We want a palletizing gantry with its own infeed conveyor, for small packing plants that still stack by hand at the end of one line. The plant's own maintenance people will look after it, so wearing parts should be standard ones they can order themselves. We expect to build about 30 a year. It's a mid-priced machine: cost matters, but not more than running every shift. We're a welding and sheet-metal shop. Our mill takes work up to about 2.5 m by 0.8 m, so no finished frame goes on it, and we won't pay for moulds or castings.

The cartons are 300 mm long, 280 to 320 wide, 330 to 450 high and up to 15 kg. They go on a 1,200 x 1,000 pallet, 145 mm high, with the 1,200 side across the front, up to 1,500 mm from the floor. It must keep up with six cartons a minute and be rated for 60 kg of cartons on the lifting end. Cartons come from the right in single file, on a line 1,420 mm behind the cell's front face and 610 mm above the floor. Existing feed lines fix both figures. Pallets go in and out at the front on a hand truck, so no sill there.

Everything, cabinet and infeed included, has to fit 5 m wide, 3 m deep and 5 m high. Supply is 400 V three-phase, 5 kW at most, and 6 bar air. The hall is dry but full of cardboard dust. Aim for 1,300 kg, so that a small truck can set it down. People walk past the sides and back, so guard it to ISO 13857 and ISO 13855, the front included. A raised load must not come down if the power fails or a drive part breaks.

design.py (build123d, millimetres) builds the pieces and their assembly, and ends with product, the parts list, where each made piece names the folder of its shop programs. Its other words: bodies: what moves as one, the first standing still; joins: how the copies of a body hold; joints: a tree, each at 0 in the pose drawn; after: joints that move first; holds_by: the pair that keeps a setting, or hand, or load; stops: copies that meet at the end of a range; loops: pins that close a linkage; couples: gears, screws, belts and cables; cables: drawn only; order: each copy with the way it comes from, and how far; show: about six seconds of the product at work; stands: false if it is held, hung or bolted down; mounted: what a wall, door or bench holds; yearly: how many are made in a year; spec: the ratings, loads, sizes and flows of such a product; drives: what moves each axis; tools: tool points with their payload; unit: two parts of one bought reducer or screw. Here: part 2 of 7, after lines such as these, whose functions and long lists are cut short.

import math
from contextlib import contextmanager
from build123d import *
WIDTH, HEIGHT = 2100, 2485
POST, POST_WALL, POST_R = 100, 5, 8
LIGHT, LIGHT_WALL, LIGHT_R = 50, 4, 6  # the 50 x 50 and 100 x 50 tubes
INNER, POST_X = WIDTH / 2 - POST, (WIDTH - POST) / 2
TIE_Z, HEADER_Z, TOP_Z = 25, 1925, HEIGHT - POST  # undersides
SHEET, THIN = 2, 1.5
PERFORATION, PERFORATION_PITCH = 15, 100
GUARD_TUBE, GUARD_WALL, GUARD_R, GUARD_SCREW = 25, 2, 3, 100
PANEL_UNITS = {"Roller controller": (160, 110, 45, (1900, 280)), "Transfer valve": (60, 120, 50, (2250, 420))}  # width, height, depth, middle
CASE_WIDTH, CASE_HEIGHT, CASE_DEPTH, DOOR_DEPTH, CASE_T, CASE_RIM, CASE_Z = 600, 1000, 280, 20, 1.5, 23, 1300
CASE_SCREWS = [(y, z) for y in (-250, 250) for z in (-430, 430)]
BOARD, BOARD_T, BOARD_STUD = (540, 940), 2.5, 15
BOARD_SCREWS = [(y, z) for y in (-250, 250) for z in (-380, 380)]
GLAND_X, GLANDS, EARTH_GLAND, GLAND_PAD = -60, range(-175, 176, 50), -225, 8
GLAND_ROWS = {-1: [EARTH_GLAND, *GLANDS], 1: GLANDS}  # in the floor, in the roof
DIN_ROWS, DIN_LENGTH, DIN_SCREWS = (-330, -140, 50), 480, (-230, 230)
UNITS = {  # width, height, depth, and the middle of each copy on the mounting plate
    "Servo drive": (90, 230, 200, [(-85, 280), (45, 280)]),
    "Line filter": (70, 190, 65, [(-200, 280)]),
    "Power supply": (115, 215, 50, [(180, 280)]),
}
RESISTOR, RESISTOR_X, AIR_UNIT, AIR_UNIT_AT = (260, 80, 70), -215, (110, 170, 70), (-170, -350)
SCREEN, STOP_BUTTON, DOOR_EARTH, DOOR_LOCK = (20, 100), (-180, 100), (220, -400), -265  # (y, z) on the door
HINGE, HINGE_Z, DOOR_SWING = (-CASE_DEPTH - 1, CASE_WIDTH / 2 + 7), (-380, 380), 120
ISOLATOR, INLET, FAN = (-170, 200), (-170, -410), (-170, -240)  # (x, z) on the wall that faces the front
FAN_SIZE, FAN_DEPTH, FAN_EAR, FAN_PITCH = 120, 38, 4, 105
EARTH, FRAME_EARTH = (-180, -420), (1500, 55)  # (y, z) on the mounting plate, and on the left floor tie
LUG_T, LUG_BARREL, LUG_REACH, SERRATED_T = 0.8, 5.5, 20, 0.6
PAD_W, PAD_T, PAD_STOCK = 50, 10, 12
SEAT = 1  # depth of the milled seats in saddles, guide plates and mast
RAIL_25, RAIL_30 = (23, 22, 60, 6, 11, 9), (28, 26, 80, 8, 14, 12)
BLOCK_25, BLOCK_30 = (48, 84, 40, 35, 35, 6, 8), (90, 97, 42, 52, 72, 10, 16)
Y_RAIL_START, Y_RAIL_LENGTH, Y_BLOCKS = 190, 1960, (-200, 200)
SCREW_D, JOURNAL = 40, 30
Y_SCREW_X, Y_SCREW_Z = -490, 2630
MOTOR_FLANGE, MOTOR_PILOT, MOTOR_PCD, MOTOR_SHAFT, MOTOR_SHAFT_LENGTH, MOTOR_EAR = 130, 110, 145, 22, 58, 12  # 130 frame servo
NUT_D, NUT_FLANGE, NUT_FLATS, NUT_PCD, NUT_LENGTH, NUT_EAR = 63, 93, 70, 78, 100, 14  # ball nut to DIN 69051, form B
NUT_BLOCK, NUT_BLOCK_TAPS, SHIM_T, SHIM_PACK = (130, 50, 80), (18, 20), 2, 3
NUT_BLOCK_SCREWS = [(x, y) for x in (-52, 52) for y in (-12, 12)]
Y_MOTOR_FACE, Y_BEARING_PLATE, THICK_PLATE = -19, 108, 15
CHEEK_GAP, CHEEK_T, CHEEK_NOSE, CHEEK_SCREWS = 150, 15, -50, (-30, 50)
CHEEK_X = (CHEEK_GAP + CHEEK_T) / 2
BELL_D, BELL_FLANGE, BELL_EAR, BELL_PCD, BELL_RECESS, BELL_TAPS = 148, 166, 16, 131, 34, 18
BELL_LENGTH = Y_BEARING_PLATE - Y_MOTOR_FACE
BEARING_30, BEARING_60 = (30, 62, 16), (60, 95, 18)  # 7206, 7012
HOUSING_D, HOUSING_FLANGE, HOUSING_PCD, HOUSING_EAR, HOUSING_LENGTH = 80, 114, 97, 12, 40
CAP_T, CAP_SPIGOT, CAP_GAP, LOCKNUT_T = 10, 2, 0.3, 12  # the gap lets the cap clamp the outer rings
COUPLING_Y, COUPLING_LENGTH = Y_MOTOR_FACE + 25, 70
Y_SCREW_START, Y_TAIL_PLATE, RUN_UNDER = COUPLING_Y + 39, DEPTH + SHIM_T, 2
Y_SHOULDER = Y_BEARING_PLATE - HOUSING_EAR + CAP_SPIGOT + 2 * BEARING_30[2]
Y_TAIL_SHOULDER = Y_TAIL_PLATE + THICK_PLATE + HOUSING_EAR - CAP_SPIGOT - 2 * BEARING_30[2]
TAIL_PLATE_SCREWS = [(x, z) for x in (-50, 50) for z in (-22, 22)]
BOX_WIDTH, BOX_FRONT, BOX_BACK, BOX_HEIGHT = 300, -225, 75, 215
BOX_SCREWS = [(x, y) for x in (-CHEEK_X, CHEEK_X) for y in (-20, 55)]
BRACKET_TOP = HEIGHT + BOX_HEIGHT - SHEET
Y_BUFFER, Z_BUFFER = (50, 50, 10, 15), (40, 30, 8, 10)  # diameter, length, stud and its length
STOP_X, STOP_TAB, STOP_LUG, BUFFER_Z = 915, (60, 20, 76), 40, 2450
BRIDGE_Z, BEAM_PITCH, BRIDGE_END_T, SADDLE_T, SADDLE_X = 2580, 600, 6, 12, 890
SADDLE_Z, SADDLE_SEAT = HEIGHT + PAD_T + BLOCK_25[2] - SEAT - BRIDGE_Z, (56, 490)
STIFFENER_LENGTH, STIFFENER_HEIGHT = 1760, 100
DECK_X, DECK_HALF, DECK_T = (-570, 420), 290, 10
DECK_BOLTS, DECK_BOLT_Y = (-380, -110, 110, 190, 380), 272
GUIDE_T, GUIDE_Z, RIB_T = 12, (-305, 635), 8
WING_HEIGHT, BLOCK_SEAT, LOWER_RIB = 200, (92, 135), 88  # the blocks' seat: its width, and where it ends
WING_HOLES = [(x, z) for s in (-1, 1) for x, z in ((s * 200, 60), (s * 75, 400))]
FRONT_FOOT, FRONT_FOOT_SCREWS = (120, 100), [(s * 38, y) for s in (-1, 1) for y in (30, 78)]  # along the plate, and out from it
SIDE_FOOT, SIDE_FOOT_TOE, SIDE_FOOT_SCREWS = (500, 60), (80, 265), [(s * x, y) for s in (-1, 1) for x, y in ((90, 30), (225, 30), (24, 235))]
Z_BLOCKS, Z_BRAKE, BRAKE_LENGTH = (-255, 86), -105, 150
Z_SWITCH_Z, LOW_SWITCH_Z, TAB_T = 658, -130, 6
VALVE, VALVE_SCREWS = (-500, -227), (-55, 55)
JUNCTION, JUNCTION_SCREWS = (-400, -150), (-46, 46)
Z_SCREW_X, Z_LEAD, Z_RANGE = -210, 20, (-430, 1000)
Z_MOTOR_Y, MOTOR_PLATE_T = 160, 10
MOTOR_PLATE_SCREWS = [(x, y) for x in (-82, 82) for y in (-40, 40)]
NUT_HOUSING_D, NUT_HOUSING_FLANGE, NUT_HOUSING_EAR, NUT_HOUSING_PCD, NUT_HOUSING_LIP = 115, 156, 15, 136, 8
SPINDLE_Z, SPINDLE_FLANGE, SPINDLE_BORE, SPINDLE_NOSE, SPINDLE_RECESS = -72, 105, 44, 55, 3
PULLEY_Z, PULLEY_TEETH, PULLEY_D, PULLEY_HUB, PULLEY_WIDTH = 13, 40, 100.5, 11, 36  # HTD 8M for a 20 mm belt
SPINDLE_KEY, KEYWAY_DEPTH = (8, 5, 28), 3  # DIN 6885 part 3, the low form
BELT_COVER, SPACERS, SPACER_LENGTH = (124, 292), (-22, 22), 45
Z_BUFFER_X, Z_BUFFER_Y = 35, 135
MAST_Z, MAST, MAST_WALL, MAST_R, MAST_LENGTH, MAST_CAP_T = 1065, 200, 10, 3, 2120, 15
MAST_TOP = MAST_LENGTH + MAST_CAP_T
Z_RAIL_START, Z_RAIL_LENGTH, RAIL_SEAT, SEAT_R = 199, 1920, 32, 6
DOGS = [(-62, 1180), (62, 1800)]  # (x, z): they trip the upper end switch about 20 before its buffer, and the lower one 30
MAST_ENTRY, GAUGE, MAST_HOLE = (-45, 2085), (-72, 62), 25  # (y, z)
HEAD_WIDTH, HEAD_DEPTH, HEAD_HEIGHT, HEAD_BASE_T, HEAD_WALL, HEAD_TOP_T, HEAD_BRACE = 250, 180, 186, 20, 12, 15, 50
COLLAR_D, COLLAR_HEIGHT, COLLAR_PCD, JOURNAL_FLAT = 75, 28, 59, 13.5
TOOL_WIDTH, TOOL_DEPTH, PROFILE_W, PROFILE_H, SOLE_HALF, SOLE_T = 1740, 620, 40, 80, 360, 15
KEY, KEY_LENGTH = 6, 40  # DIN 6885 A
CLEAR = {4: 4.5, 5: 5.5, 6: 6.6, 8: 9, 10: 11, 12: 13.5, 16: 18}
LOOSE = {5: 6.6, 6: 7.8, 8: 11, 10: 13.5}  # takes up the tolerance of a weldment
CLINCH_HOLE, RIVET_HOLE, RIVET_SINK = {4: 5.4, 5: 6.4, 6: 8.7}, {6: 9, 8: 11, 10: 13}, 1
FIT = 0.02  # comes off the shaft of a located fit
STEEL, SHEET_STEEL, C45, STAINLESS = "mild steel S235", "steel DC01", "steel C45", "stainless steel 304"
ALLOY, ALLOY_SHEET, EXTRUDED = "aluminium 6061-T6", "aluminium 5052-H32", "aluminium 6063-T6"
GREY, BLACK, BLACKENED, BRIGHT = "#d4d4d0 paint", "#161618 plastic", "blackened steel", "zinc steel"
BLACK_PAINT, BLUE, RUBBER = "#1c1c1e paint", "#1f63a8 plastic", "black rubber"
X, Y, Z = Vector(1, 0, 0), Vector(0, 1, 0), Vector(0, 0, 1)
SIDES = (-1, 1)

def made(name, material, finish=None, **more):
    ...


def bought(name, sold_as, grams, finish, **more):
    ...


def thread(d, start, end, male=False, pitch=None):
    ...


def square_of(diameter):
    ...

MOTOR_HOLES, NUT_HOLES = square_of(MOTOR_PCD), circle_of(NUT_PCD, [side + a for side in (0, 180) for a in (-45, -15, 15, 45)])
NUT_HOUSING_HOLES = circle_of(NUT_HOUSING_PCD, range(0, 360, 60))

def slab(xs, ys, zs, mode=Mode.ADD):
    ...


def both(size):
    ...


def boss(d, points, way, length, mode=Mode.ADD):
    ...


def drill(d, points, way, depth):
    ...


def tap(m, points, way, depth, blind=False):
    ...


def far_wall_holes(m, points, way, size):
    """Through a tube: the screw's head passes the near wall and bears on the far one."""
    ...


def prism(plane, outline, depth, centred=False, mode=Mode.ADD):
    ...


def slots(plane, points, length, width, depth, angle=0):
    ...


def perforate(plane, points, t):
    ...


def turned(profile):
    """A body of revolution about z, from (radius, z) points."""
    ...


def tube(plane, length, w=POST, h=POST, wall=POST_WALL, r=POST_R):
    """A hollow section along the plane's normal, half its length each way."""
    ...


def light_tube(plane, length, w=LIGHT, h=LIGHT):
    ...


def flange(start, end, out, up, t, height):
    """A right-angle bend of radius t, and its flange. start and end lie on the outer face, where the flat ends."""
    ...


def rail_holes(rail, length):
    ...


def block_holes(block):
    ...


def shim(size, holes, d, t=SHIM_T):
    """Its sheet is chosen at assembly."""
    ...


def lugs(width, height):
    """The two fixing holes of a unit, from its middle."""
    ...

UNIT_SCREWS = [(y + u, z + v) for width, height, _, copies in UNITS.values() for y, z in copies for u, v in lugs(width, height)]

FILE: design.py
RAIL_SCREWS = [(y, z) for z in DIN_ROWS for y in DIN_SCREWS]
SCREEN_SCREWS = [(y, z) for y in (-103, 103) for z in (-66, 66)]
DOOR_SCREWS = (-28, 28)
FAN_SCREWS = [(y, z) for y in both(FAN_PITCH) for z in both(FAN_PITCH)]
WALL_SCREWS = [(x, -CASE_WIDTH / 2, z + w) for x, z in (ISOLATOR, INLET) for w in DOOR_SCREWS]
RESISTOR_SCREWS = [(RESISTOR_X, y, CASE_HEIGHT / 2) for y, _ in lugs(*RESISTOR[:2])]
AIR_UNIT_SCREWS = [(AIR_UNIT_AT[0], CASE_WIDTH / 2, AIR_UNIT_AT[1] + z) for _, z in lugs(*AIR_UNIT[:2])]
STUD_X, GLAND_Z, DOOR_X = -CASE_T - BOARD_STUD, CASE_HEIGHT / 2 - CASE_T + GLAND_PAD, -CASE_DEPTH - DOOR_DEPTH
CABINET = "steel wall cabinet 600 x 1000 x 300, IP55, with gland plates and a hinged, gasketed, locking door"


def knuckles(rise):
    """Half of each hinge."""
    for z in HINGE_Z:
        boss(10, [(*HINGE, z + rise)], Z, 25)


@bought("Control case", CABINET, 24000, "#b4b4b0 paint", material=SHEET_STEEL,
        threads=[thread(m, (STUD_X, *at), (STUD_X + 12, *at)) for m, at in [(6, at) for at in BOARD_SCREWS] + [(5, EARTH)]]
        + [thread(20, (GLAND_X, y, s * GLAND_Z), (GLAND_X, y, s * (GLAND_Z - GLAND_PAD))) for s, row in GLAND_ROWS.items() for y in row])
def make_control_case():
    """Its cut-outs are ordered with it."""
    wall = CASE_WIDTH / 2
    with BuildPart() as part:
        slab((-CASE_DEPTH, 0), both(CASE_WIDTH), both(CASE_HEIGHT))
        slab((CASE_T - CASE_DEPTH, -CASE_T), both(CASE_WIDTH - 2 * CASE_T), both(CASE_HEIGHT - 2 * CASE_T), Mode.SUBTRACT)
        slab((-CASE_DEPTH, -CASE_T), both(CASE_WIDTH - 2 * CASE_RIM), both(CASE_HEIGHT - 2 * CASE_RIM), Mode.SUBTRACT)
        boss(16, [(STUD_X, *at) for at in BOARD_SCREWS + [EARTH]], X, BOARD_STUD)
        tap(6, [(STUD_X, *at) for at in BOARD_SCREWS], X, 12)
        tap(5, [(STUD_X, *EARTH)], X, 12)
        drill(LOOSE[10], [(0, *at) for at in CASE_SCREWS], -X, CASE_T)
        for s, row in GLAND_ROWS.items():
            slab((GLAND_X - 20, GLAND_X + 20), (row[0] - 25, row[-1] + 25), (s * CASE_HEIGHT / 2, s * GLAND_Z))
            tap(20, [(GLAND_X, y, s * GLAND_Z) for y in row], -s * Z, GLAND_PAD)
        drill(42, [(x, -wall, z) for x, z in (ISOLATOR, INLET)], Y, CASE_T)
        drill(CLEAR[4], WALL_SCREWS + [(FAN[0] + x, -wall, FAN[1] + z) for x, z in FAN_SCREWS], Y, CASE_T)
        drill(CLEAR[5], AIR_UNIT_SCREWS, -Y, CASE_T)
        drill(CLEAR[5], RESISTOR_SCREWS, -Z, CASE_T)
        for w in range(-48, 49, 12):  # the fan's way in, and the way out
            slots(Plane.XZ.offset(wall - CASE_T), [(FAN[0], FAN[1] + w)], round(2 * math.sqrt(56 ** 2 - w ** 2)), 6, CASE_T)
            slots(Plane.XZ.offset(-wall), [(FAN[0], 380 + w)], 120, 6, CASE_T)
        knuckles(-25)
        for z in HINGE_Z:
            slab((HINGE[0] + 1, HINGE[0] + 25), (wall, HINGE[1]), (z - 25, z))
    return part.part


@bought("Cabinet door", CABINET, 8500, "#b4b4b0 paint", material=SHEET_STEEL)
def make_cabinet_door():
    """The pins and stops of its hinges and the cam of its lock aren't drawn."""
    inside = DOOR_X + CASE_T
    with BuildPart() as part:
        slab((DOOR_X, -CASE_DEPTH - 2), both(CASE_WIDTH), both(CASE_HEIGHT))
        slab((inside, -CASE_DEPTH), both(CASE_WIDTH - 2 * CASE_T), both(CASE_HEIGHT - 2 * CASE_T), Mode.SUBTRACT)
        slab((inside, -CASE_DEPTH), both(CASE_WIDTH - 26), both(CASE_HEIGHT - 26))  # gasket
        slab((inside, -CASE_DEPTH), both(CASE_WIDTH - 40), both(CASE_HEIGHT - 40), Mode.SUBTRACT)
        knuckles(0)
        for z in HINGE_Z:
            slab((DOOR_X, HINGE[0] - 1), (CASE_WIDTH / 2, HINGE[1]), (z, z + 25))
        boss(28, [(DOOR_X, DOOR_LOCK, z) for z in HINGE_Z], -X, 8)
        slab((DOOR_X, inside), [SCREEN[0] + v for v in both(192)], [SCREEN[1] + v for v in both(138)], Mode.SUBTRACT)
        drill(CLEAR[4], [(DOOR_X, SCREEN[0] + y, SCREEN[1] + z) for y, z in SCREEN_SCREWS], X, CASE_T)
        drill(22.3, [(DOOR_X, *STOP_BUTTON)], X, CASE_T)  # IEC 60947-5-1, 22 mm
        drill(CLEAR[5], [(DOOR_X, *DOOR_EARTH)], X, CASE_T)
    return part.part


@made("Mounting plate", "galvanised steel DX51D", BRIGHT)
def make_mounting_plate():
    with BuildPart() as part:
        slab((-BOARD_T, 0), both(BOARD[0]), both(BOARD[1]))
        drill(LOOSE[6], [(0, y, z) for y, z in BOARD_SCREWS], -X, BOARD_T)
        drill(CLINCH_HOLE[5], [(0, y, z) for y, z in UNIT_SCREWS + RAIL_SCREWS], -X, BOARD_T)
        drill(LOOSE[5], [(0, *EARTH)], -X, BOARD_T)
    return part.part


def panel_unit(size, ribs=0):
    width, height, depth = size[:3]
    with BuildPart() as part:
        slab((-depth, 0), both(width), both(height))
        for y, z in lugs(width, height):
            slab((-2, 0), (y - 10, y + 10), (z - 10, z + 10))
        drill(CLEAR[5], [(0, y, z) for y, z in lugs(width, height)], -X, 2)
        for k in range(ribs):  # cooling slots
            y = (k - (ribs - 1) / 2) * 12
            slab((-depth, 6 - depth), (y - 3, y + 3), (-height / 4, height / 2), Mode.SUBTRACT)
    return part.part


@bought("Servo drive", "servo drive 400 V 2 kW, 18 A peak, with safe stop 1, safely limited speed and safe brake control", 2900, BLACK)
def make_servo_drive():
    return panel_unit(UNITS["Servo drive"], 5)


@bought("Braking resistor", "braking resistor 80 ohm 400 W in a touch-proof cage, with thermal switch", 1400, ALLOY)
def make_braking_resistor():
    return panel_unit(RESISTOR, 18)


@bought("Line filter", "line filter 3 x 400 V 16 A", 1200, BRIGHT)
def make_line_filter():
    return panel_unit(UNITS["Line filter"])


@bought("Power supply", "power supply 400 V to 24 V 10 A", 950, ALLOY)
def make_power_supply():
    return panel_unit(UNITS["Power supply"], 7)


@bought("Roller controller", "controller for four 24 V motor rollers, their sensors and one valve, IP54, with bus plug and safe enable", 550, "#b4b4b0 plastic")
def make_roller_controller():
    return panel_unit(PANEL_UNITS["Roller controller"])


@bought("Transfer valve", "5/3 valve 24 V 2 W, centre closed, with a regulator for each port, 3 bar up and 1.8 bar down, and two speed throttles", 480, "#b4b4b0 plastic")
def make_transfer_valve():
    return panel_unit(PANEL_UNITS["Transfer valve"])


@bought("Air service unit", "air filter regulator G1/2 with inlet coupling, two outlets, lockable shut-off and dump valve, and pressure switch", 900, "#5b6670 plastic")
def make_air_service_unit():
    width, height, depth = AIR_UNIT
    with BuildPart() as part:
        slab((-2, 0), both(30), both(height + 38))
        slab((-depth, 0), both(width), (0, 50))
        boss(52, [(-depth / 2, 0, 0)], -Z, height / 2)
        boss(40, [(-depth / 2, 0, 50)], Z, 30)
        boss(22, [(-depth / 2, -width / 2, 25)], -Y, 35)  # inlet
        drill(CLEAR[5], [(0, y, z) for y, z in lugs(width, height)], -X, 2)
    return part.part


@bought("DIN rail", "top-hat rail 35 x 7.5, EN 60715", 130, BRIGHT, material=SHEET_STEEL)
def make_din_rail():
    half = [(0, 13.5), (-6.5, 13.5), (-6.5, 17.5), (-7.5, 17.5), (-7.5, 12.5), (-1, 12.5)]
    with BuildPart() as part:
        prism(Plane.XZ, half + [(x, -z) for x, z in half[::-1]], DIN_LENGTH, True)
        drill(CLEAR[5], [(0, y, 0) for y in DIN_SCREWS], -X, 1)
    return part.part


def din_module(width, height, depth):
    """Its foot clips round the lips of the rail."""
    with BuildPart() as part:
        slab((-depth * 0.7, -3), both(width), both(height))
        slab((-depth, -3), both(width), both(45))
        slab((-6.5, 0), both(width), both(32), Mode.SUBTRACT)
        slab((-7.5, -6.5), both(width), both(35), Mode.SUBTRACT)
    return part.part


@bought("Breaker", "circuit breaker 3 x 400 V C10, with rail clip", 330, "#e8e8e4 plastic")
def make_breaker():
    return din_module(54, 85, 75)


@bought("Contactor", "contactor 3 x 400 V 18 A, coil 24 V, with rail clip", 480, "#55585c plastic")
def make_contactor():
    return din_module(45, 80, 95)


@bought("Safety relay", "programmable safety relay 24 V, 20 safe inputs, 6 two-channel outputs with delays, with rail clip", 450, "#e3c21c plastic")
def make_safety_relay():
    return din_module(90, 100, 120)


@bought("Controller", "programmable controller 24 V, 24 inputs, 16 outputs, two axes, with rail clip", 700, "#34383d plastic")
def make_controller():
    return din_module(180, 90, 80)


@bought("Terminal strip", "terminal strip, 80 ways 2.5 mm2 with earth terminals, eight 24 V fuse terminals 2 A and rail clip", 800, "#8d9094 plastic")
def make_terminal_strip():
    return din_module(420, 60, 48)


@bought("Fan", "fan 120 x 38, 24 V 6 W, 180 m3/h, with filter mat", 290, BLACK)
def make_fan():
    """Carries off the 200 W that drives and supply lose, at 10 K over the room; its blades are left off."""
    with BuildPart() as part:
        for x in (0, FAN_DEPTH - FAN_EAR):
            slab((x, x + FAN_EAR), both(FAN_SIZE), both(FAN_SIZE))
        boss(FAN_SIZE - 1, [(0, 0, 0)], X, FAN_DEPTH)
        drill(FAN_SIZE - 5, [(0, 0, 0)], X, FAN_DEPTH)
        boss(48, [(4, 0, 0)], X, FAN_DEPTH - 4)
        slab((FAN_DEPTH - 3, FAN_DEPTH), both(6), both(FAN_SIZE - 2))
        slab((FAN_DEPTH - 3, FAN_DEPTH), both(FAN_SIZE - 2), both(6))
        drill(CLEAR[4], [(0, y, z) for y, z in FAN_SCREWS], X, FAN_DEPTH)
    return part.part


@bought("Touch screen", "touch screen 7 inch, 24 V 7 W", 600, BLACK)
def make_touch_screen():
    with BuildPart() as part:
        slab((-6, 0), both(220), both(152))
        slab((-6, -5), both(156), both(92), Mode.SUBTRACT)
        slab((0, 30), both(191), both(137))
        drill(CLEAR[4], [(0, y, z) for y, z in SCREEN_SCREWS], -X, 6)
    return part.part


@bought("Stop button", "emergency stop button 22 mm, two break contacts 24 V", 70, "#c0281e plastic", threads=[thread(22, (0, 0, 0), (0, 0, -14), True, 1)])
def make_stop_button():
    with BuildPart() as part:
        turned([(0, -42), (10, -42), (10, -14), (11, -14), (11, 0), (15, 0), (15, 8), (10, 10), (10, 18), (20, 20), (20, 27), (14, 32), (0, 33)])
    return part.part


@bought("Button nut", "ring nut M22 x 1", 4, BLACK, threads=[thread(22, (0, 0, 0), (0, 0, 6), pitch=1)])
def make_button_nut():
    with BuildPart() as part:
        turned([(11, 0), (15, 0), (15, 6), (11, 6)])
    return part.part


def wall_unit(nose, reach):
    with BuildPart() as part:
        slab((-6, 0), both(66), both(70))
        boss(40, [(0, 0, 0)], X, 45)
        boss(nose, [(-6, 0, 0)], -X, reach)
        drill(CLEAR[4], [(0, 0, z) for z in DOOR_SCREWS], -X, 6)
    return part.part


@bought("Isolator", "lockable main switch 3 x 400 V 25 A", 190, "#c0281e plastic")
def make_isolator():
    return wall_unit(36, 14)


@bought("Supply inlet", "keyed panel inlet 3 x 400 V 16 A with earth", 220, "#8d9094 plastic")
def make_supply_inlet():
    return wall_unit(44, 18)


@bought("Earth lug", "ring terminal M5 for 2.5 to 6 mm2 earth wire", 2, "copper", material="copper")
def make_earth_lug():
    with BuildPart() as part:
        boss(10, [(0, 0, 0)], Z, LUG_T)
        slab((0, LUG_REACH - 8), both(4), (0, LUG_T))
        boss(LUG_BARREL, [(LUG_REACH, 0, LUG_BARREL / 2 + 0.2)], -X, 10)
        drill(5.3, [(0, 0, 0)], Z, LUG_T)
    return part.part


@bought("Serrated lock washer", "serrated lock washer M5, DIN 6798 A", 0.25, BRIGHT, material="spring steel")
def make_serrated_lock_washer():  # drawn flat
    return washer(5.3, 10, SERRATED_T)


@bought("Cable gland", "cable gland M20 x 1.5", 14, BLACK, threads=[thread(20, (0, 0, 0), (0, 0, -8), True)])
def make_cable_gland():
    with BuildPart() as part:
        with BuildSketch():
            RegularPolygon(12, 6, major_radius=False)
        extrude(amount=6)
        turned([(0, -8), (10, -8), (10, 6), (11.5, 6), (11.5, 20), (8.5, 25), (0, 25)])
        drill(13, [(0, 0, 25)], -Z, 33)
    return part.part


def grommet_for(wall, hole=22, bore=16):
    r = hole / 2
    with BuildPart() as part:
        turned([(bore / 2, -wall - 3), (r - 0.5, -wall - 3), (r + 0.5, -wall - 0.5), (r + 0.5, -wall), (r, -wall), (r, 0), (r + 3, 0), (r + 3, 3), (bore / 2, 3)])
    return part.part


@bought("Grommet", "rubber grommet for a 22 mm hole", 3, RUBBER, material="rubber")
def make_grommet():
    return grommet_for(SHEET)


@bought("Thin grommet", "rubber grommet for a 22 mm hole, 1.5 mm wall", 3, RUBBER, material="rubber")
def make_thin_grommet():
    return grommet_for(THIN)


@bought("Mast grommet", "rubber grommet for a 25 mm hole, 10 mm wall", 5, RUBBER, material="rubber")
def make_mast_grommet():
    return grommet_for(MAST_WALL, MAST_HOLE, 20)


def tube_plug(height):
    """Its ribs, which are 1 over size and fold, are drawn as a plain skirt."""
    with BuildPart() as part:
        with BuildSketch():
            RectangleRounded(LIGHT, height, LIGHT_R)
        extrude(amount=3)
        tube(Plane.XY.offset(-4), 8, LIGHT - 2 * LIGHT_WALL + 0.08, height - 2 * LIGHT_WALL + 0.08, 2.5, LIGHT_R - LIGHT_WALL)
    return part.part


@bought("Tube plug", "ribbed plug for square tube 50 x 50 x 4", 14, BLACK, material="LDPE")
def make_tube_plug():
    return tube_plug(LIGHT)


@bought("Stiffener plug", "ribbed plug for tube 100 x 50 x 4", 26, BLACK, material="LDPE")
def make_stiffener_plug():
    return tube_plug(STIFFENER_HEIGHT)


def rivet_nut(m, wall):
    """As set: the countersunk head lies flush with z = 0, and the shank is folded up behind the wall."""
    r, (start, end) = RIVET_HOLE[m] / 2, RIVET_THREAD[m]
    with BuildPart() as part:
        turned([(m / 2 + 0.4, 0), (r + RIVET_SINK, 0), (r, -RIVET_SINK), (r, -wall), (r + 1.8, -wall), (r + 1.8, -wall - 2), (r - 0.1, -wall - 2), (r - 0.1, -end), (m / 2, -end), (m / 2, -start), (m / 2 + 0.4, -start)])
    return part.part


RIVET_THREAD = {6: (5, 13), 8: (7, 16), 10: (8, 19)}


@bought("Frame rivet nut", "countersunk rivet nut M10, grip 5", 8, BRIGHT, material=STEEL, set=True, threads=[thread(10, *[(0, 0, -z) for z in RIVET_THREAD[10]])])
def make_frame_rivet_nut():
    return rivet_nut(10, POST_WALL)


@bought("Guard rivet nut", "countersunk rivet nut M6, grip 2", 3, BRIGHT, material=STEEL, set=True, threads=[thread(6, *[(0, 0, -z) for z in RIVET_THREAD[6]])])
def make_guard_rivet_nut():
    return rivet_nut(6, GUARD_WALL)


@bought("Leg rivet nut", "countersunk rivet nut M8, stainless, grip 4", 5, STAINLESS, material=STAINLESS, set=True, threads=[thread(8, *[(0, 0, -z) for z in RIVET_THREAD[8]])])
def make_leg_rivet_nut():
    return rivet_nut(8, LIGHT_WALL)


# ---------------------------------------------------------------- guides, screws, motors and bearings of both axes
def rail_outline(rail, play=0.0):
    w, h = rail[0] / 2 + play, rail[1]
    half = [(w, 0), (w, h * 0.3), (w - 3, h * 0.45), (w - 3, h * 0.6), (w, h * 0.75), (w, h - 2), (w - 2, h + play)]
    return half + [(-y, z) for y, z in half[::-1]]


def profile_rail(rail, length):
    holes = [(x, 0, rail[1]) for x in rail_holes(rail, length)]
    with BuildPart() as part:
        prism(Plane.YZ, rail_outline(rail), length)
        drill(rail[3] + 1, holes, -Z, rail[1])
        drill(rail[4], holes, -Z, rail[5])
    return part.part


def guide_block(rail, block):
    width, length, height = block[:3]
    with BuildPart() as part:
        slab(both(length), both(2 * rail[0] + 1), (6, height - 1))  # end caps and seals
        slab(both(length - 27), both(2 * rail[0] + 2), (5.5, height))
        slab(both(length - 27), both(width), (height - 16, height))
        prism(Plane.YZ, rail_outline(rail, 0.04), length, True, Mode.SUBTRACT)
        drill(block[5], [(x, y, height) for x, y in block_holes(block)], -Z, block[6])
    return part.part


def block_threads(block):
    return [thread(block[5], (x, y, block[2]), (x, y, block[2] - block[6])) for x, y in block_holes(block)]


@bought("Y rail", "linear guide rail HGR25, 1960 long", 6300, STAINLESS, material="hardened shaft steel")
def make_y_rail():
    return profile_rail(RAIL_25, Y_RAIL_LENGTH)


@bought("Y block", "linear guide block HGH25CA with end seals", 510, BRIGHT, threads=block_threads(BLOCK_25))
def make_y_block():
    return guide_block(RAIL_25, BLOCK_25)


@bought("Z rail", "linear guide rail HGR30, 1920 long", 8600, STAINLESS, material="hardened shaft steel")
def make_z_rail():
    return profile_rail(RAIL_30, Z_RAIL_LENGTH)


@bought("Z block", "linear guide block HGW30CC with end seals", 1090, BLACKENED, threads=block_threads(BLOCK_30))
def make_z_block():
    return guide_block(RAIL_30, BLOCK_30)


@bought("Z brake", "rail brake for HGR30, shut by springs, opened by 5 bar air, holds 3300 N", 2100, "#5b6670 paint", threads=block_threads(BLOCK_30))
def make_z_brake():
    """Holds mast and load, 2100 N, on the rail itself, whatever becomes of belt, key or screw."""
    with BuildPart() as part:
        slab(both(BRAKE_LENGTH), both(BLOCK_30[0] - 4), (8, BLOCK_30[2] - 18))  # spring packs and pistons
        slab(both(BRAKE_LENGTH), both(2 * RAIL_30[0]), (8, BLOCK_30[2] - 2))
        prism(Plane.YZ, rail_outline(RAIL_30, 0.04), BRAKE_LENGTH, True, Mode.SUBTRACT)
        add(guide_block(RAIL_30, BLOCK_30))
    return part.part


@bought("Brake valve", "3/2 valve 24 V 2 W, vents without current, with position switch, on a base with through ports for 10 mm hose", 260, "#3a3634 plastic")
def make_brake_valve():
    with BuildPart() as part:
        slab(both(90), both(30), (-60, 0))
        slab(both(126), both(20), (-3, 0))
        drill(CLEAR[5], [(x, 0, 0) for x in VALVE_SCREWS], -Z, 3)
    return part.part


def ball_screw(steps, flats=()):
    """steps: (diameter, where it ends) from the first end; the ball track is left plain."""
    with BuildPart() as part:
        for (_, start), (d, end) in zip(steps, steps[1:]):
            boss(d, [(0, 0, start)], Z, end - start)
        chamfer([part.edges().sort_by(Axis.Z)[k] for k in (0, -1)], 1)
        for z, angle in flats:
            with Locations(Pos(0, 0, z + COLLAR_HEIGHT / 2) * Rot(0, 0, angle)):
                slab((-JOURNAL, -JOURNAL_FLAT), both(JOURNAL), both(14), Mode.SUBTRACT)
    return part.part

def ball_nut():
    """The flange's seat lies on z = 0, the body above it."""
    with BuildPart() as part:
        with BuildSketch():
            Circle(NUT_FLANGE / 2 - FIT)
            Rectangle(NUT_FLANGE, NUT_FLATS, mode=Mode.INTERSECT)
        extrude(amount=-NUT_EAR)
        boss(NUT_D - 2 * FIT, [(0, 0, 0)], Z, NUT_LENGTH - NUT_EAR)
        chamfer(part.edges().sort_by(Axis.Z)[-1], 1)
        drill(SCREW_D + 0.1, [(0, 0, -NUT_EAR)], Z, NUT_LENGTH)
        drill(CLEAR[8], [(x, y, 0) for x, y in NUT_HOLES], -Z, NUT_EAR)
    return part.part


Y_BALL_SCREW, Z_BALL_SCREW = "ball screw 40 x 40, 2400 long, with nut", "ball screw 40 x 20, 2270 long, with nut"
Y_LOCKNUT = Y_SHOULDER - 2 * BEARING_30[2]
Y_TAIL_LOCKNUT = Y_TAIL_SHOULDER + 2 * BEARING_30[2]
Y_SCREW_END = Y_TAIL_LOCKNUT + LOCKNUT_T + 5
COLLARS = [(0, 0), (MAST_TOP + HEAD_BASE_T, 90)]  # seat, and how far the set screw is turned
Z_SCREW_START, Z_LOCKNUT = -SOLE_T - LOCKNUT_T - 5, MAST_TOP + HEAD_BASE_T + COLLAR_HEIGHT


@bought("Y screw", Y_BALL_SCREW, 21500, BLACKENED, material="hardened shaft steel",
        threads=[thread(JOURNAL, (0, 0, Y_LOCKNUT - LOCKNUT_T - 4), (0, 0, Y_LOCKNUT + RUN_UNDER), True, 1.5),
                 thread(JOURNAL, (0, 0, Y_SCREW_END), (0, 0, Y_TAIL_LOCKNUT - RUN_UNDER - SHIM_PACK), True, 1.5)])
def make_y_screw():  # both threads run on under the rings, so that the locknuts clamp them
    return ball_screw([(0, Y_SCREW_START), (25, Y_LOCKNUT - LOCKNUT_T - 4), (JOURNAL, Y_SHOULDER), (SCREW_D, Y_TAIL_SHOULDER - SHIM_PACK), (JOURNAL, Y_SCREW_END)])


@bought("Shim pack", "shim rings DIN 988 30 x 42, 0.1 to 1 thick, a pack of 3", 16, BRIGHT, material=STEEL)
def make_shim_pack():
    """Made up to suit the welded frame, so that the locknut pulls the screw taut with about 1 kN."""
    with BuildPart() as part:
        turned([(JOURNAL / 2 + 0.05, 0), (21, 0), (21, SHIM_PACK), (JOURNAL / 2 + 0.05, SHIM_PACK)])
    return part.part


@bought("Y nut", Y_BALL_SCREW, 1900, BRIGHT)
def make_y_nut():
    return ball_nut()


@bought("Z screw", Z_BALL_SCREW, 19800, "#38363a paint", material="hardened shaft steel",
        threads=[thread(JOURNAL, (0, 0, Z_SCREW_START), (0, 0, 2 - SOLE_T), True, 1.5), thread(JOURNAL, (0, 0, Z_LOCKNUT + LOCKNUT_T + 3), (0, 0, Z_LOCKNUT - 2), True, 1.5)])
def make_z_screw():
    return ball_screw([(0, Z_SCREW_START), (JOURNAL, COLLAR_HEIGHT), (SCREW_D, MAST_TOP - 5), (JOURNAL, Z_LOCKNUT + LOCKNUT_T + 3), (28, Z_LOCKNUT + 54)], COLLARS)


@bought("Z nut", Z_BALL_SCREW, 1900, BRIGHT)
def make_z_nut():
    return ball_nut()


def locknut(d, outside):
    with BuildPart() as part:
        turned([(d / 2, 0), (outside / 2 - 3.5, 0), (outside / 2, 2), (outside / 2, LOCKNUT_T), (d / 2, LOCKNUT_T)])
        with PolarLocations(outside / 2, 4):
            Box(4, 5, 2 * LOCKNUT_T, mode=Mode.SUBTRACT)
    return part.part


@bought("Screw locknut", "slotted locknut M30 x 1.5, self-locking", 70, BRIGHT, threads=[thread(30, (0, 0, 0), (0, 0, LOCKNUT_T), pitch=1.5)])
def make_screw_locknut():
    return locknut(JOURNAL, 45)


@bought("Spindle locknut", "slotted locknut M60 x 2, self-locking", 180, BRIGHT, threads=[thread(60, (0, 0, 0), (0, 0, LOCKNUT_T), pitch=2)])
def make_spindle_locknut():
    return locknut(BEARING_60[0], 80)


def bearing_ring(size, outer):
    """The outer ring carries the balls."""
    bore, outside, width = size
    pitch, ball = (bore + outside) / 4, (outside - bore) * 0.14
    with BuildPart() as part:
        a, b = (pitch + ball * 0.65, outside / 2) if outer else (bore / 2, pitch - ball * 0.65)
        turned([(a, 0), (b, 0), (b, width), (a, width)])
        if outer:
            with Locations((0, 0, width / 2)), PolarLocations(pitch, int(pitch * 2 / ball)):
                Sphere(ball)
        else:
            with Locations((0, 0, width / 2)):
                Torus(pitch, ball + 0.08, mode=Mode.SUBTRACT)
    return part.part


# each pair is mounted back to back, and preloaded by its locknut
THRUST_30, THRUST_60 = "angular contact ball bearing 7206 B-2RS", "angular contact ball bearing 7012 AC-2RS"


@bought("Y outer ring", THRUST_30, 135, STAINLESS)
def make_y_outer_ring():
    return bearing_ring(BEARING_30, True)


@bought("Y inner ring", THRUST_30, 65, STAINLESS)
def make_y_inner_ring():
    return bearing_ring(BEARING_30, False)


@bought("Z outer ring", THRUST_60, 270, STAINLESS)
def make_z_outer_ring():
    return bearing_ring(BEARING_60, True)


@bought("Z inner ring", THRUST_60, 150, STAINLESS)
def make_z_inner_ring():
    return bearing_ring(BEARING_60, False)


Y_MOTOR_LENGTH, Z_MOTOR_LENGTH, PLUG_REACH = 202, 216, 100
Y_SERVO = "servo motor 400 V 1.5 kW, 7.2 Nm, 2000 rpm, 24 V brake 16 Nm, multi-turn absolute encoder"
Z_SERVO = "servo motor 400 V 2 kW, 9.5 Nm, 2000 rpm, 24 V brake 16 Nm, multi-turn absolute encoder"


def servo(length):
    """The flange's face lies on z = 0, the body below it; the plugs point to -y."""
    with BuildPart() as part:
        with BuildSketch():
            RectangleRounded(MOTOR_FLANGE, MOTOR_FLANGE, 8)
        extrude(amount=-MOTOR_EAR)
        with BuildSketch(Plane.XY.offset(-MOTOR_EAR)) as frame:
            Rectangle(MOTOR_FLANGE - 2, MOTOR_FLANGE - 2)
            chamfer(frame.vertices(), 38)
        extrude(amount=MOTOR_EAR + 36 - length)
        boss(100, [(0, 0, -length)], Z, 36)  # encoder
        boss(MOTOR_PILOT - 2 * FIT, [(0, 0, 0)], Z, 6)
        chamfer(part.edges().sort_by(Axis.Z)[-1], 1)
        boss(34, [(0, 0, 70 - length)], -Y, PLUG_REACH)
        boss(26, [(0, 0, 18 - length)], -Y, PLUG_REACH)
        drill(MOTOR_SHAFT + 0.1, [(0, 0, 6)], -Z, 66)
        drill(CLEAR[8], [(x, y, 0) for x, y in MOTOR_HOLES], -Z, MOTOR_EAR)
    return part.part


@bought("Y motor", Y_SERVO, 8400, BLACK_PAINT)
def make_y_motor():
    return servo(Y_MOTOR_LENGTH)


@bought("Z motor", Z_SERVO, 9250, BLACK_PAINT)
def make_z_motor():
    return servo(Z_MOTOR_LENGTH)


@bought("Y motor shaft", Y_SERVO, 350, STAINLESS)
@bought("Z motor shaft", Z_SERVO, 350, STAINLESS)
def make_motor_shaft():
    with BuildPart() as part:
        boss(MOTOR_SHAFT, [(0, 0, -59.9)], Z, 59.9 + MOTOR_SHAFT_LENGTH)
        chamfer(part.edges().sort_by(Axis.Z)[-1], 1)
        slab((0, MOTOR_SHAFT / 2 + 2.5), both(KEY), (20, MOTOR_SHAFT_LENGTH - 3))
    return part.part


def buffer(d, length, m, stud):
    with BuildPart() as part:
        turned([(0, -stud), (m / 2, -stud), (m / 2, 0), (d / 2, 0), (d / 2, length - 5), (d / 2 - 4, length), (0, length)])
    return part.part


@bought("Y buffer", "solid polyurethane buffer 50 x 50, 80 Shore A, with M10 stud", 140, "#c98a1e plastic", threads=[thread(Y_BUFFER[2], (0, 0, 0), (0, 0, -Y_BUFFER[3]), True)])
def make_y_buffer():
    return buffer(*Y_BUFFER)


@bought("Z buffer", "polyurethane buffer 40 x 30 with M8 stud", 55, "#c98a1e plastic", threads=[thread(Z_BUFFER[2], (0, 0, 0), (0, 0, -Z_BUFFER[3]), True)])
def make_z_buffer():
    return buffer(*Z_BUFFER)


SWITCH_NOSE, SWITCH_TAIL, SWITCH_PITCH = 28, 42, 1
SWITCH_THREADS = [thread(12, (0, 0, SWITCH_NOSE), (0, 0, -20), True, SWITCH_PITCH)]


@bought("Flush switch", "inductive proximity switch M12 x 1, flush, range 4 mm, 24 V PNP, with plug", 30, "#48688c plastic", threads=SWITCH_THREADS)
@bought("Proximity switch", "inductive proximity switch M12 x 1, range 8 mm, 24 V PNP, with plug", 30, "#48688c plastic", threads=SWITCH_THREADS)
def make_proximity_switch():
    """Its nose stands along +z; only the flush kind may be sunk in steel."""
    with BuildPart() as part:
        turned([(0, -SWITCH_TAIL), (4, -SWITCH_TAIL), (7, -SWITCH_TAIL + 6), (7, -20), (6, -20), (6, SWITCH_NOSE), (0, SWITCH_NOSE)])
    return part.part


@bought("Junction box", "sensor junction box 24 V, seven keyed M12 sockets", 170, "#d8b21e plastic")
def make_junction_box():
    with BuildPart() as part:
        slab(both(50), both(78), (-30, 0))
        slab(both(24), both(106), (-5, 0))
        boss(15, [(25, y, -17) for y in (-27, -9, 9, 27)] + [(-33, y, -17) for y in (-27, 0, 27)], X, 8)
        drill(CLEAR[5], [(0, y, 0) for y in JUNCTION_SCREWS], -Z, 5)
    return part.part


# ---------------------------------------------------------------- Y axis on the frame
PAD_Y = (-30, Y_RAIL_LENGTH + 30)


def rail_pad(shoulder):
    """Stitch-welded to its top beam, and milled and tapped before the beam goes into the frame."""
    with BuildPart() as part:
        slab(both(PAD_W), PAD_Y, (0, PAD_T))
        if shoulder:
            slab((-PAD_W / 2, -RAIL_25[0] / 2), PAD_Y, (PAD_T, PAD_STOCK))
        tap(6, [(0, y, PAD_T) for y in rail_holes(RAIL_25, Y_RAIL_LENGTH)], -Z, PAD_T)
    return part.part


@made("Rail pad", STEEL, GREY)
def make_rail_pad():  # the left rail is pushed against its shoulder
    return rail_pad(True)


@made("Plain rail pad", STEEL, GREY)
def make_plain_rail_pad():  # the right rail is set parallel to the left one by running the bridge along it
    return rail_pad(False)


CHEEK_BACK = Y_BEARING_PLATE - SHIM_T


@made("Motor cheek", STEEL, GREY)
def make_motor_cheek():
    """Hooks over the front edge of the top beam, which is its origin."""
    top, axis = BRACKET_TOP - HEIGHT, Y_SCREW_Z - HEIGHT
    with BuildPart() as part:
        prism(Plane.YZ, [(0, -95), (0, 0), (CHEEK_BACK, 0), (CHEEK_BACK, top), (CHEEK_NOSE, top), (CHEEK_NOSE, -30), (-15, -95)], CHEEK_T, True)
        slab(both(CHEEK_T), (CHEEK_NOSE, 0), (axis - 42, axis + 42), Mode.SUBTRACT)  # clears the bell's flange
        tap(5, [(0, y, top) for x, y in BOX_SCREWS if x > 0], -Z, 12, blind=True)
        tap(8, [(0, CHEEK_BACK, axis + z) for z in CHEEK_SCREWS], -Y, 20, blind=True)
    return part.part


@made("Cheek shim", STAINLESS)
def make_cheek_shim():  # sets the bearing plate square to the rails
    return shim((CHEEK_T, CHEEK_SCREWS[1] - CHEEK_SCREWS[0] + 26), [(0, z - sum(CHEEK_SCREWS) / 2) for z in CHEEK_SCREWS], CLEAR[8])


@made("Tail shim", STAINLESS)
def make_tail_shim():  # sets the tail plate square to the screw
    return shim((36, 76), [(0, z) for x, z in TAIL_PLATE_SCREWS if x > 0], CLEAR[10])


def bored_plate(width, bottom):
    """Stands across the Y screw, from y = 0 backward."""
    slab(both(width), (0, THICK_PLATE), (bottom, BRACKET_TOP - Y_SCREW_Z))
    drill(HOUSING_D, [(0, 0, 0)], Y, THICK_PLATE)
    tap(8, [(x, 0, z) for x, z in square_of(HOUSING_PCD)], Y, THICK_PLATE)


BEARING_PLATE_SCREWS = [(s * CHEEK_X, z) for s in SIDES for z in CHEEK_SCREWS]


@made("Y bearing plate", STEEL, GREY)
def make_y_bearing_plate():
    """Carries bearing, bell and motor, and is shifted in its wide holes until the screw runs parallel to the rails."""
    with BuildPart() as part:
        bored_plate(2 * CHEEK_X + 25, Y_SCREW_Z - BRACKET_TOP)
        drill(CLEAR[8], [(x, 0, z) for x, z in square_of(BELL_PCD)], Y, THICK_PLATE)
        drill(LOOSE[8], [(x, 0, z) for x, z in BEARING_PLATE_SCREWS], Y, THICK_PLATE)
    return part.part


@made("Y tail plate", STEEL, GREY)
def make_y_tail_plate():
    with BuildPart() as part:
        bored_plate(CHEEK_GAP, TOP_Z + 8 - Y_SCREW_Z)
        drill(LOOSE[10], [(x, 0, TOP_Z + POST / 2 + z - Y_SCREW_Z) for x, z in TAIL_PLATE_SCREWS], Y, THICK_PLATE)
    return part.part


# (radius, z) from the motor's face
BELL_OUTSIDE = [(BELL_FLANGE / 2, 0), (BELL_FLANGE / 2, BELL_EAR), (BELL_D / 2, BELL_EAR), (BELL_D / 2, BELL_LENGTH - 1), (BELL_D / 2 - 1, BELL_LENGTH)]
BELL_SEAT = HOUSING_FLANGE / 2 + FIT
BELL_INSIDE = [(MOTOR_PILOT / 2 + 0.5, 0), (MOTOR_PILOT / 2, 0.5), (MOTOR_PILOT / 2, BELL_LENGTH - BELL_RECESS), (BELL_SEAT, BELL_LENGTH - BELL_RECESS), (BELL_SEAT, BELL_LENGTH - 0.5), (BELL_SEAT + 0.5, BELL_LENGTH)]


@made("Y motor bell", ALLOY)
def make_y_motor_bell():
    """The motor's seat and the seat on the bearing housing are bored in one chucking; its flat clears the cover."""
    hubs = [COUPLING_Y - Y_MOTOR_FACE + z for z in (12, COUPLING_LENGTH - 12)]
    with BuildPart() as part:
        turned(BELL_OUTSIDE + BELL_INSIDE[::-1])
        slab((MOTOR_FLANGE / 2, BELL_FLANGE), both(BELL_FLANGE), (0, BELL_LENGTH), Mode.SUBTRACT)
        tap(8, [(x, y, 0) for x, y in MOTOR_HOLES], Z, BELL_EAR, blind=True)
        tap(8, [(x, y, BELL_LENGTH) for x, y in square_of(BELL_PCD)], -Z, BELL_TAPS, blind=True)
        drill(20, [(MOTOR_FLANGE / 2, 0, z) for z in hubs], -X, 20)  # ways to the coupling's clamp screws
    return part.part


# (radius, z) from the flange's outer face
HOUSING_DEPTH = CAP_SPIGOT + 2 * BEARING_30[2]
HOUSING_OUTSIDE = [(HOUSING_FLANGE / 2, 0), (HOUSING_FLANGE / 2, HOUSING_EAR), (HOUSING_D / 2 - FIT, HOUSING_EAR), (HOUSING_D / 2 - FIT, HOUSING_LENGTH - 1), (HOUSING_D / 2 - FIT - 1, HOUSING_LENGTH)]
HOUSING_INSIDE = [(BEARING_30[1] / 2 + 0.5, 0), (BEARING_30[1] / 2, 0.5), (BEARING_30[1] / 2, HOUSING_DEPTH), (27, HOUSING_DEPTH), (27, HOUSING_LENGTH)]
CAP_D = HOUSING_FLANGE - 1  # the bell is centred by the housing alone
CAP_OUTSIDE = [(CAP_D / 2, 0), (CAP_D / 2, CAP_T), (BEARING_30[1] / 2 - 0.15, CAP_T), (BEARING_30[1] / 2 - 0.15, CAP_T + CAP_GAP + CAP_SPIGOT)]
CAP_INSIDE = [(27.5, 0), (27, 0.5), (27, CAP_T + CAP_GAP + CAP_SPIGOT)]


@made("Y bearing housing", C45, BLACKENED)
def make_y_bearing_housing():
    with BuildPart() as part:
        turned(HOUSING_OUTSIDE + HOUSING_INSIDE[::-1])
        drill(CLEAR[8], [(x, y, 0) for x, y in square_of(HOUSING_PCD)], Z, HOUSING_EAR)
    return part.part


@made("Y bearing cap", C45, BLACKENED)
def make_y_bearing_cap():
    with BuildPart() as part:
        turned(CAP_OUTSIDE + CAP_INSIDE[::-1])
        drill(CLEAR[8], [(x, y, 0) for x, y in square_of(HOUSING_PCD)], Z, CAP_T)
    return part.part


@bought("Y coupling", "backlash-free jaw coupling 55 x 70, 60 Nm, clamp hubs with their screws, bores 22 keyed and 25", 420, ALLOY)
def make_y_coupling():
    half = COUPLING_LENGTH / 2
    with BuildPart() as part:
        turned([(MOTOR_SHAFT / 2, 0), (27.5, 0), (27.5, half - 7), (26, half - 7), (26, half + 7), (27.5, half + 7), (27.5, 2 * half), (12.5, 2 * half), (12.5, half + 1), (MOTOR_SHAFT / 2, half + 1)])
        slab((0, MOTOR_SHAFT / 2 + 2.8), both(KEY), (0, half), Mode.SUBTRACT)
        for z in (0, half + 9):
            slab((-27.5, 0), both(1.5), (z, z + half - 9), Mode.SUBTRACT)
    return part.part


@made("Y motor cover", SHEET_STEEL, "#e0e0dd paint")
def make_y_motor_cover():
    """Its top lies on z = 0; it is open below and behind."""
    x, front = BOX_WIDTH / 2 - 2 * SHEET, BOX_FRONT + 2 * SHEET
    holes = [((k + row % 2 / 2 - 1.25) * PERFORATION_PITCH, -35 - row * PERFORATION_PITCH / 2) for row in range(4) for k in range(3)]
    with BuildPart() as part:
        slab((-x, x), (front, BOX_BACK), (-SHEET, 0))
        flange((0.5 - x, front, 0), (x - 0.5, front, 0), -Y, -Z, SHEET, BOX_HEIGHT)
        perforate(Plane.XZ.offset(-BOX_FRONT), holes, SHEET)
        for s in SIDES:
            flange((s * x, front + 0.5, 0), (s * x, BOX_BACK, 0), s * X, -Z, SHEET, BOX_HEIGHT)
            perforate(Plane.YZ.offset(s * BOX_WIDTH / 2), [(u + (BOX_FRONT + BOX_BACK) / 2, v) for u, v in holes], SHEET)
        drill(CLEAR[5], [(u, v, 0) for u, v in BOX_SCREWS], -Z, SHEET)
    return part.part


@made("Y stop tab", STEEL, GREY)
def make_y_stop_tab():
    with BuildPart() as part:
        slab((INNER - STOP_X - STOP_TAB[0], INNER - STOP_X), both(STOP_TAB[1]), [TOP_Z + POST / 2 - BUFFER_Z + z for z in both(STOP_TAB[2])])
        tap(Y_BUFFER[2], [(0, -STOP_TAB[1] / 2, 0)], Y, STOP_TAB[1])
    return part.part


@made("Y switch tab", STEEL, GREY, threads=[thread(12, (0, 0, TAB_T), (0, 0, 0), pitch=SWITCH_PITCH)])
def make_y_switch_tab():
    with BuildPart() as part:
        slab((-45, 15), both(30), (0, TAB_T))
        tap(12, [(0, 0, TAB_T)], -Z, TAB_T)
    return part.part


# ---------------------------------------------------------------- bridge and carriage
BEAM_LENGTH = WIDTH - 2 * BRIDGE_END_T


@made("Bridge beam", STEEL, GREY)
def make_bridge_beam():
    """-y faces away from the mast."""
    with BuildPart() as part:
        light_tube(Plane.YZ, BEAM_LENGTH, w=POST)
        far_wall_holes(10, [(s * x, BEAM_PITCH / 2 - DECK_BOLT_Y, -LIGHT / 2) for x in sorted({abs(x) for x in DECK_BOLTS}) for s in SIDES], Z, LIGHT)
    return part.part


@made("Bridge stiffener", STEEL, GREY)
def make_bridge_stiffener():
    with BuildPart() as part:
        light_tube(Plane.YZ, STIFFENER_LENGTH, h=STIFFENER_HEIGHT)
    return part.part


@made("Bridge end plate", STEEL, GREY)
def make_bridge_end_plate():
    with BuildPart() as part:
        slab(both(BRIDGE_END_T), both(BEAM_PITCH + POST), (-LIGHT, 0))
    return part.part


SADDLE_SCREWS = [(v, y + u) for y in Y_BLOCKS for u, v in block_holes(BLOCK_25)]


@made("Saddle", STEEL, GREY)
def make_saddle():
    with BuildPart() as part:
        slab((SADDLE_X - POST_X, BEAM_LENGTH / 2 - POST_X), both(BEAM_PITCH - POST), (0, SADDLE_T))
        with BuildSketch():  # both saddles' seats are milled in one set-up, after welding
            RectangleRounded(*SADDLE_SEAT, SEAT_R)
        extrude(amount=SEAT, mode=Mode.SUBTRACT)
        drill(LOOSE[6], [(x, y, SADDLE_T) for x, y in SADDLE_SCREWS], -Z, SADDLE_T)
    return part.part


@made("Y stop lug", STEEL, GREY)
def make_y_stop_lug():
    with BuildPart() as part:
        slab(both(STOP_LUG), both(STOP_LUG), (BUFFER_Z - Y_BUFFER[0] / 2 - BRIDGE_Z - SADDLE_Z, 0))
    return part.part


GUIDE_FACE = MAST / 2 + BLOCK_30[2] - 2 * SEAT  # inner face of the guide plates
GUIDES = [Pos(0, -GUIDE_FACE, 0), Rot(0, 0, 90) * Pos(0, -GUIDE_FACE, 0)]  # front, right
FOOT_SCREWS = [[(place * Pos(x, -GUIDE_T - y, 0)).position for x, y in holes] for place, holes in zip(GUIDES, (FRONT_FOOT_SCREWS, SIDE_FOOT_SCREWS))]
DECK_CABLE_HOLE = (-95, -215)


@made("Deck", STEEL, GREY)
def make_deck():
    window = (-MAST / 2 - 8, GUIDE_FACE + GUIDE_T + 1)
    with BuildPart() as part:
        with BuildSketch():
            with Locations((sum(DECK_X) / 2, 0)):
                RectangleRounded(DECK_X[1] - DECK_X[0], 2 * DECK_HALF, 10)
            with Locations((sum(window) / 2, -sum(window) / 2)):
                RectangleRounded(window[1] - window[0], window[1] - window[0], 5, mode=Mode.SUBTRACT)
            with Locations((295, -135), (295, 135)):
                RectangleRounded(150, 170, 25, mode=Mode.SUBTRACT)
            with PolarLocations(window[1], 2, -90, 180):  # ways for the lower ribs
                RectangleRounded(2 * LOWER_RIB + 8, RIB_T + 4, 3, mode=Mode.SUBTRACT)
        extrude(amount=DECK_T)
        tap(10, FOOT_SCREWS[0] + FOOT_SCREWS[1], Z, DECK_T)
        drill(86, [(Z_SCREW_X, 0, 0)], Z, DECK_T)  # its rim holds the outer rings down
        tap(8, [(Z_SCREW_X + x, y, 0) for x, y in NUT_HOUSING_HOLES] + [(x, Z_BUFFER_Y, 0) for x in (-Z_BUFFER_X, Z_BUFFER_X)], Z, DECK_T)
        slots(Plane.XY, [(Z_SCREW_X, Z_MOTOR_Y)], 60, 40, DECK_T, 90)
        slots(Plane.XY, [(Z_SCREW_X + x, Z_MOTOR_Y + y) for x, y in MOTOR_PLATE_SCREWS], 29, 9, DECK_T, 90)  # belt tension
        slots(Plane.XY, [(x, s * DECK_BOLT_Y) for x in DECK_BOLTS for s in SIDES], 31, CLEAR[10], DECK_T)  # centres the mast
        slots(Plane.XY, [(Y_SCREW_X + x, y) for x, y in NUT_BLOCK_SCREWS], 19, CLEAR[10], DECK_T)  # lines the nut up with the screw
        drill(44, [(*DECK_CABLE_HOLE, 0)], Z, DECK_T)
        tap(5, [(JUNCTION[0], JUNCTION[1] + y, 0) for y in JUNCTION_SCREWS] + [(Z_SCREW_X + x, Z_MOTOR_Y / 2, 0) for x in SPACERS], Z, DECK_T)
        tap(5, [(VALVE[0] + x, VALVE[1], 0) for x in VALVE_SCREWS], Z, DECK_T)
    return part.part


def guide_screws(blocks):
    return [(v, z + u) for z in blocks for u, v in block_holes(BLOCK_30)]


GUIDE_SEATS = [Z_BLOCKS, (Z_BLOCKS[0], Z_BRAKE, Z_BLOCKS[1])]  # front, right
LOW_SWITCH = Vector(DOGS[1][0], 0, LOW_SWITCH_Z)


def guide_plate(blocks):
    """The blocks' seat is milled after ribs and foot are welded on; it is open below, where the blocks slide in."""
    width, end = BLOCK_SEAT
    slab(both(MAST), (-GUIDE_T, 0), GUIDE_Z)
    with BuildSketch(Plane.XZ) as seat, Locations((0, end)):
        RectangleRounded(width, end - GUIDE_Z[0] + 2 * SEAT_R, SEAT_R, align=(Align.CENTER, Align.MAX))
    extrude(seat.sketch, amount=SEAT, mode=Mode.SUBTRACT)
    drill(LOOSE[10], [(x, 0, z) for x, z in guide_screws(blocks)], -Y, GUIDE_T)


@made("Guide plate", STEEL, GREY, threads=[thread(12, LOW_SWITCH - Y * GUIDE_T, LOW_SWITCH, pitch=SWITCH_PITCH)])
def make_guide_plate():
    with BuildPart() as part:
        guide_plate(GUIDE_SEATS[0])
        tap(12, [LOW_SWITCH], -Y, GUIDE_T)
    return part.part


@made("Side guide plate", STEEL, GREY)
def make_side_guide_plate():
    """Its wings lead the mast's tilting moment to the bolts on both beams."""
    toe = DECK_HALF - 2
    with BuildPart() as part:
        guide_plate(GUIDE_SEATS[1])
        for s in SIDES:
            prism(Plane.XZ, [(s * MAST / 2, DECK_T), (s * toe, DECK_T), (s * toe, DECK_T + GUIDE_T), (s * MAST / 2, WING_HEIGHT + DECK_T)], GUIDE_T)
        drill(CLEAR[6], [(x, 0, z) for x, z in WING_HOLES], -Y, GUIDE_T)  # hold it on the mill
    return part.part


def guide_foot(bars, holes):
    """Welded to the back of a guide plate, y = 0, and screwed to the deck once the mast stands plumb."""
    with BuildPart() as part:
        with BuildSketch():
            for width, reach in bars:
                Rectangle(width, reach, align=(Align.CENTER, Align.MAX))
        extrude(amount=GUIDE_T)
        drill(LOOSE[10], [(x, -y, 0) for x, y in holes], Z, GUIDE_T)
    return part.part


@made("Front foot", STEEL, GREY)
def make_front_foot():
    return guide_foot([FRONT_FOOT], FRONT_FOOT_SCREWS)


@made("Side foot", STEEL, GREY)
def make_side_foot():
    return guide_foot([SIDE_FOOT, SIDE_FOOT_TOE], SIDE_FOOT_SCREWS)


def pierced_rib(width, knee, toe, holes):
    """Stands on its foot with its back on x = 0, and flares from the knee to the toe."""
    top = GUIDE_Z[1] - DECK_T - GUIDE_T
    with BuildPart() as part:
        with BuildSketch(Plane.XZ):
            with BuildLine():
                Polyline((toe, 6), (toe, 0), (0, 0), (0, top), (width - 8, top), (width, top - 8), (width, knee))
                TangentArc((width, knee), (toe, 6), tangent=(0.25 if toe > 2 * width else 0, -1))
            make_face()
            for x, z, d in holes:
                with Locations((x, z)):
                    Circle(d / 2, mode=Mode.SUBTRACT)
        extrude(amount=RIB_T / 2, both=True)
    return part.part


@made("Side rib", STEEL, GREY)
def make_side_rib():
    return pierced_rib(100, 133, 255, [(50, 164 + 130 * k, 64) for k in range(4)] + [(72, 38, 56)])


@made("Front rib", STEEL, GREY)
def make_front_rib():
    return pierced_rib(80, 98, 98, [(40, 34 + 130 * k, 46) for k in range(5)])


@made("Lower rib", STEEL, GREY)
def make_lower_rib():
    """Reaches up through the deck to the foot."""
    with BuildPart() as part:
        prism(Plane.XZ, [(0, DECK_T), (LOWER_RIB, DECK_T), (LOWER_RIB, -30), (15, GUIDE_Z[0] + 20), (0, GUIDE_Z[0] + 20)], RIB_T, True)
    return part.part


@made("Switch tab", STEEL, GREY, threads=[thread(12, *[(x, -2, Z_SWITCH_Z - GUIDE_Z[1]) for x in both(TAB_T)], pitch=SWITCH_PITCH)])
def make_switch_tab():
    with BuildPart() as part:
        prism(Plane.YZ, [(-20, 0), (-4, 0), (10, 9), (10, 36), (-20, 36)], TAB_T, True)
        tap(12, [(TAB_T / 2, -2, Z_SWITCH_Z - GUIDE_Z[1])], -X, TAB_T)
    return part.part


NUT_BLOCK_FOOT = BRIDGE_Z + DECK_T + SHIM_T - Y_SCREW_Z


@made("Y nut block", ALLOY)
def make_y_nut_block():
    """Its origin lies on the screw's axis, on the face that takes the nut's flange."""
    with BuildPart() as part:
        slab(both(NUT_BLOCK[0]), (-NUT_BLOCK[1], 0), (NUT_BLOCK_FOOT, NUT_BLOCK_FOOT + NUT_BLOCK[2]))
        drill(NUT_D, [(0, 0, 0)], -Y, NUT_BLOCK[1])
        tap(8, [(x, 0, z) for x, z in NUT_HOLES], -Y, NUT_BLOCK_TAPS[0], blind=True)
        tap(10, [(x, y - NUT_BLOCK[1] / 2, NUT_BLOCK_FOOT) for x, y in NUT_BLOCK_SCREWS], Z, NUT_BLOCK_TAPS[1], blind=True)
    return part.part


@made("Nut shim", STAINLESS)
def make_nut_shim():
    """Brings the nut to the screw's height."""
    return shim(NUT_BLOCK[:2], NUT_BLOCK_SCREWS, CLEAR[10])


# (radius, z): the housing from its flange downward, the spindle from its flange upward
NUT_HOUSING_DEPTH = 2 * BEARING_60[2]
NUT_HOUSING_LENGTH = NUT_HOUSING_DEPTH + NUT_HOUSING_LIP
NUT_HOUSING_OUTSIDE = [(NUT_HOUSING_FLANGE / 2, 0), (NUT_HOUSING_FLANGE / 2, NUT_HOUSING_EAR), (NUT_HOUSING_D / 2, NUT_HOUSING_EAR), (NUT_HOUSING_D / 2, NUT_HOUSING_LENGTH - 1), (NUT_HOUSING_D / 2 - 1, NUT_HOUSING_LENGTH)]
NUT_HOUSING_INSIDE = [(BEARING_60[1] / 2 + 0.5, 0), (BEARING_60[1] / 2, 0.5), (BEARING_60[1] / 2, NUT_HOUSING_DEPTH), (43, NUT_HOUSING_DEPTH), (43, NUT_HOUSING_LENGTH)]
SPINDLE_SEAT, SPINDLE_NECK = -SPINDLE_Z - NUT_HOUSING_DEPTH, PULLEY_Z - SPINDLE_Z
SPINDLE_LENGTH, SPINDLE_EAR = SPINDLE_NECK + PULLEY_WIDTH, 22
SPINDLE_OUTSIDE = [(SPINDLE_FLANGE / 2, 0), (SPINDLE_FLANGE / 2, SPINDLE_EAR), (34, SPINDLE_EAR), (34, SPINDLE_SEAT), (BEARING_60[0] / 2, SPINDLE_SEAT), (BEARING_60[0] / 2, SPINDLE_NECK - 1),
                   (BEARING_60[0] / 2 - 1, SPINDLE_NECK), (SPINDLE_NOSE / 2 - FIT, SPINDLE_NECK), (SPINDLE_NOSE / 2 - FIT, SPINDLE_LENGTH - 1), (SPINDLE_NOSE / 2 - FIT - 1, SPINDLE_LENGTH)]
SPINDLE_KEY_Z, SPINDLE_KEY_SEAT = SPINDLE_NECK + PULLEY_WIDTH / 2, SPINDLE_NOSE / 2 - KEYWAY_DEPTH
SPINDLE_INSIDE = [(NUT_FLANGE / 2 + 0.5, 0), (NUT_FLANGE / 2, 0.5), (NUT_FLANGE / 2, SPINDLE_RECESS), (SPINDLE_BORE / 2, SPINDLE_RECESS), (SPINDLE_BORE / 2, SPINDLE_LENGTH)]


@made("Z nut housing", C45, BLACKENED)
def make_z_nut_housing():
    with BuildPart() as part:
        turned(NUT_HOUSING_OUTSIDE + NUT_HOUSING_INSIDE[::-1])
        drill(LOOSE[8], [(x, y, 0) for x, y in NUT_HOUSING_HOLES], Z, NUT_HOUSING_EAR)  # it is centred on the screw
    return part.part
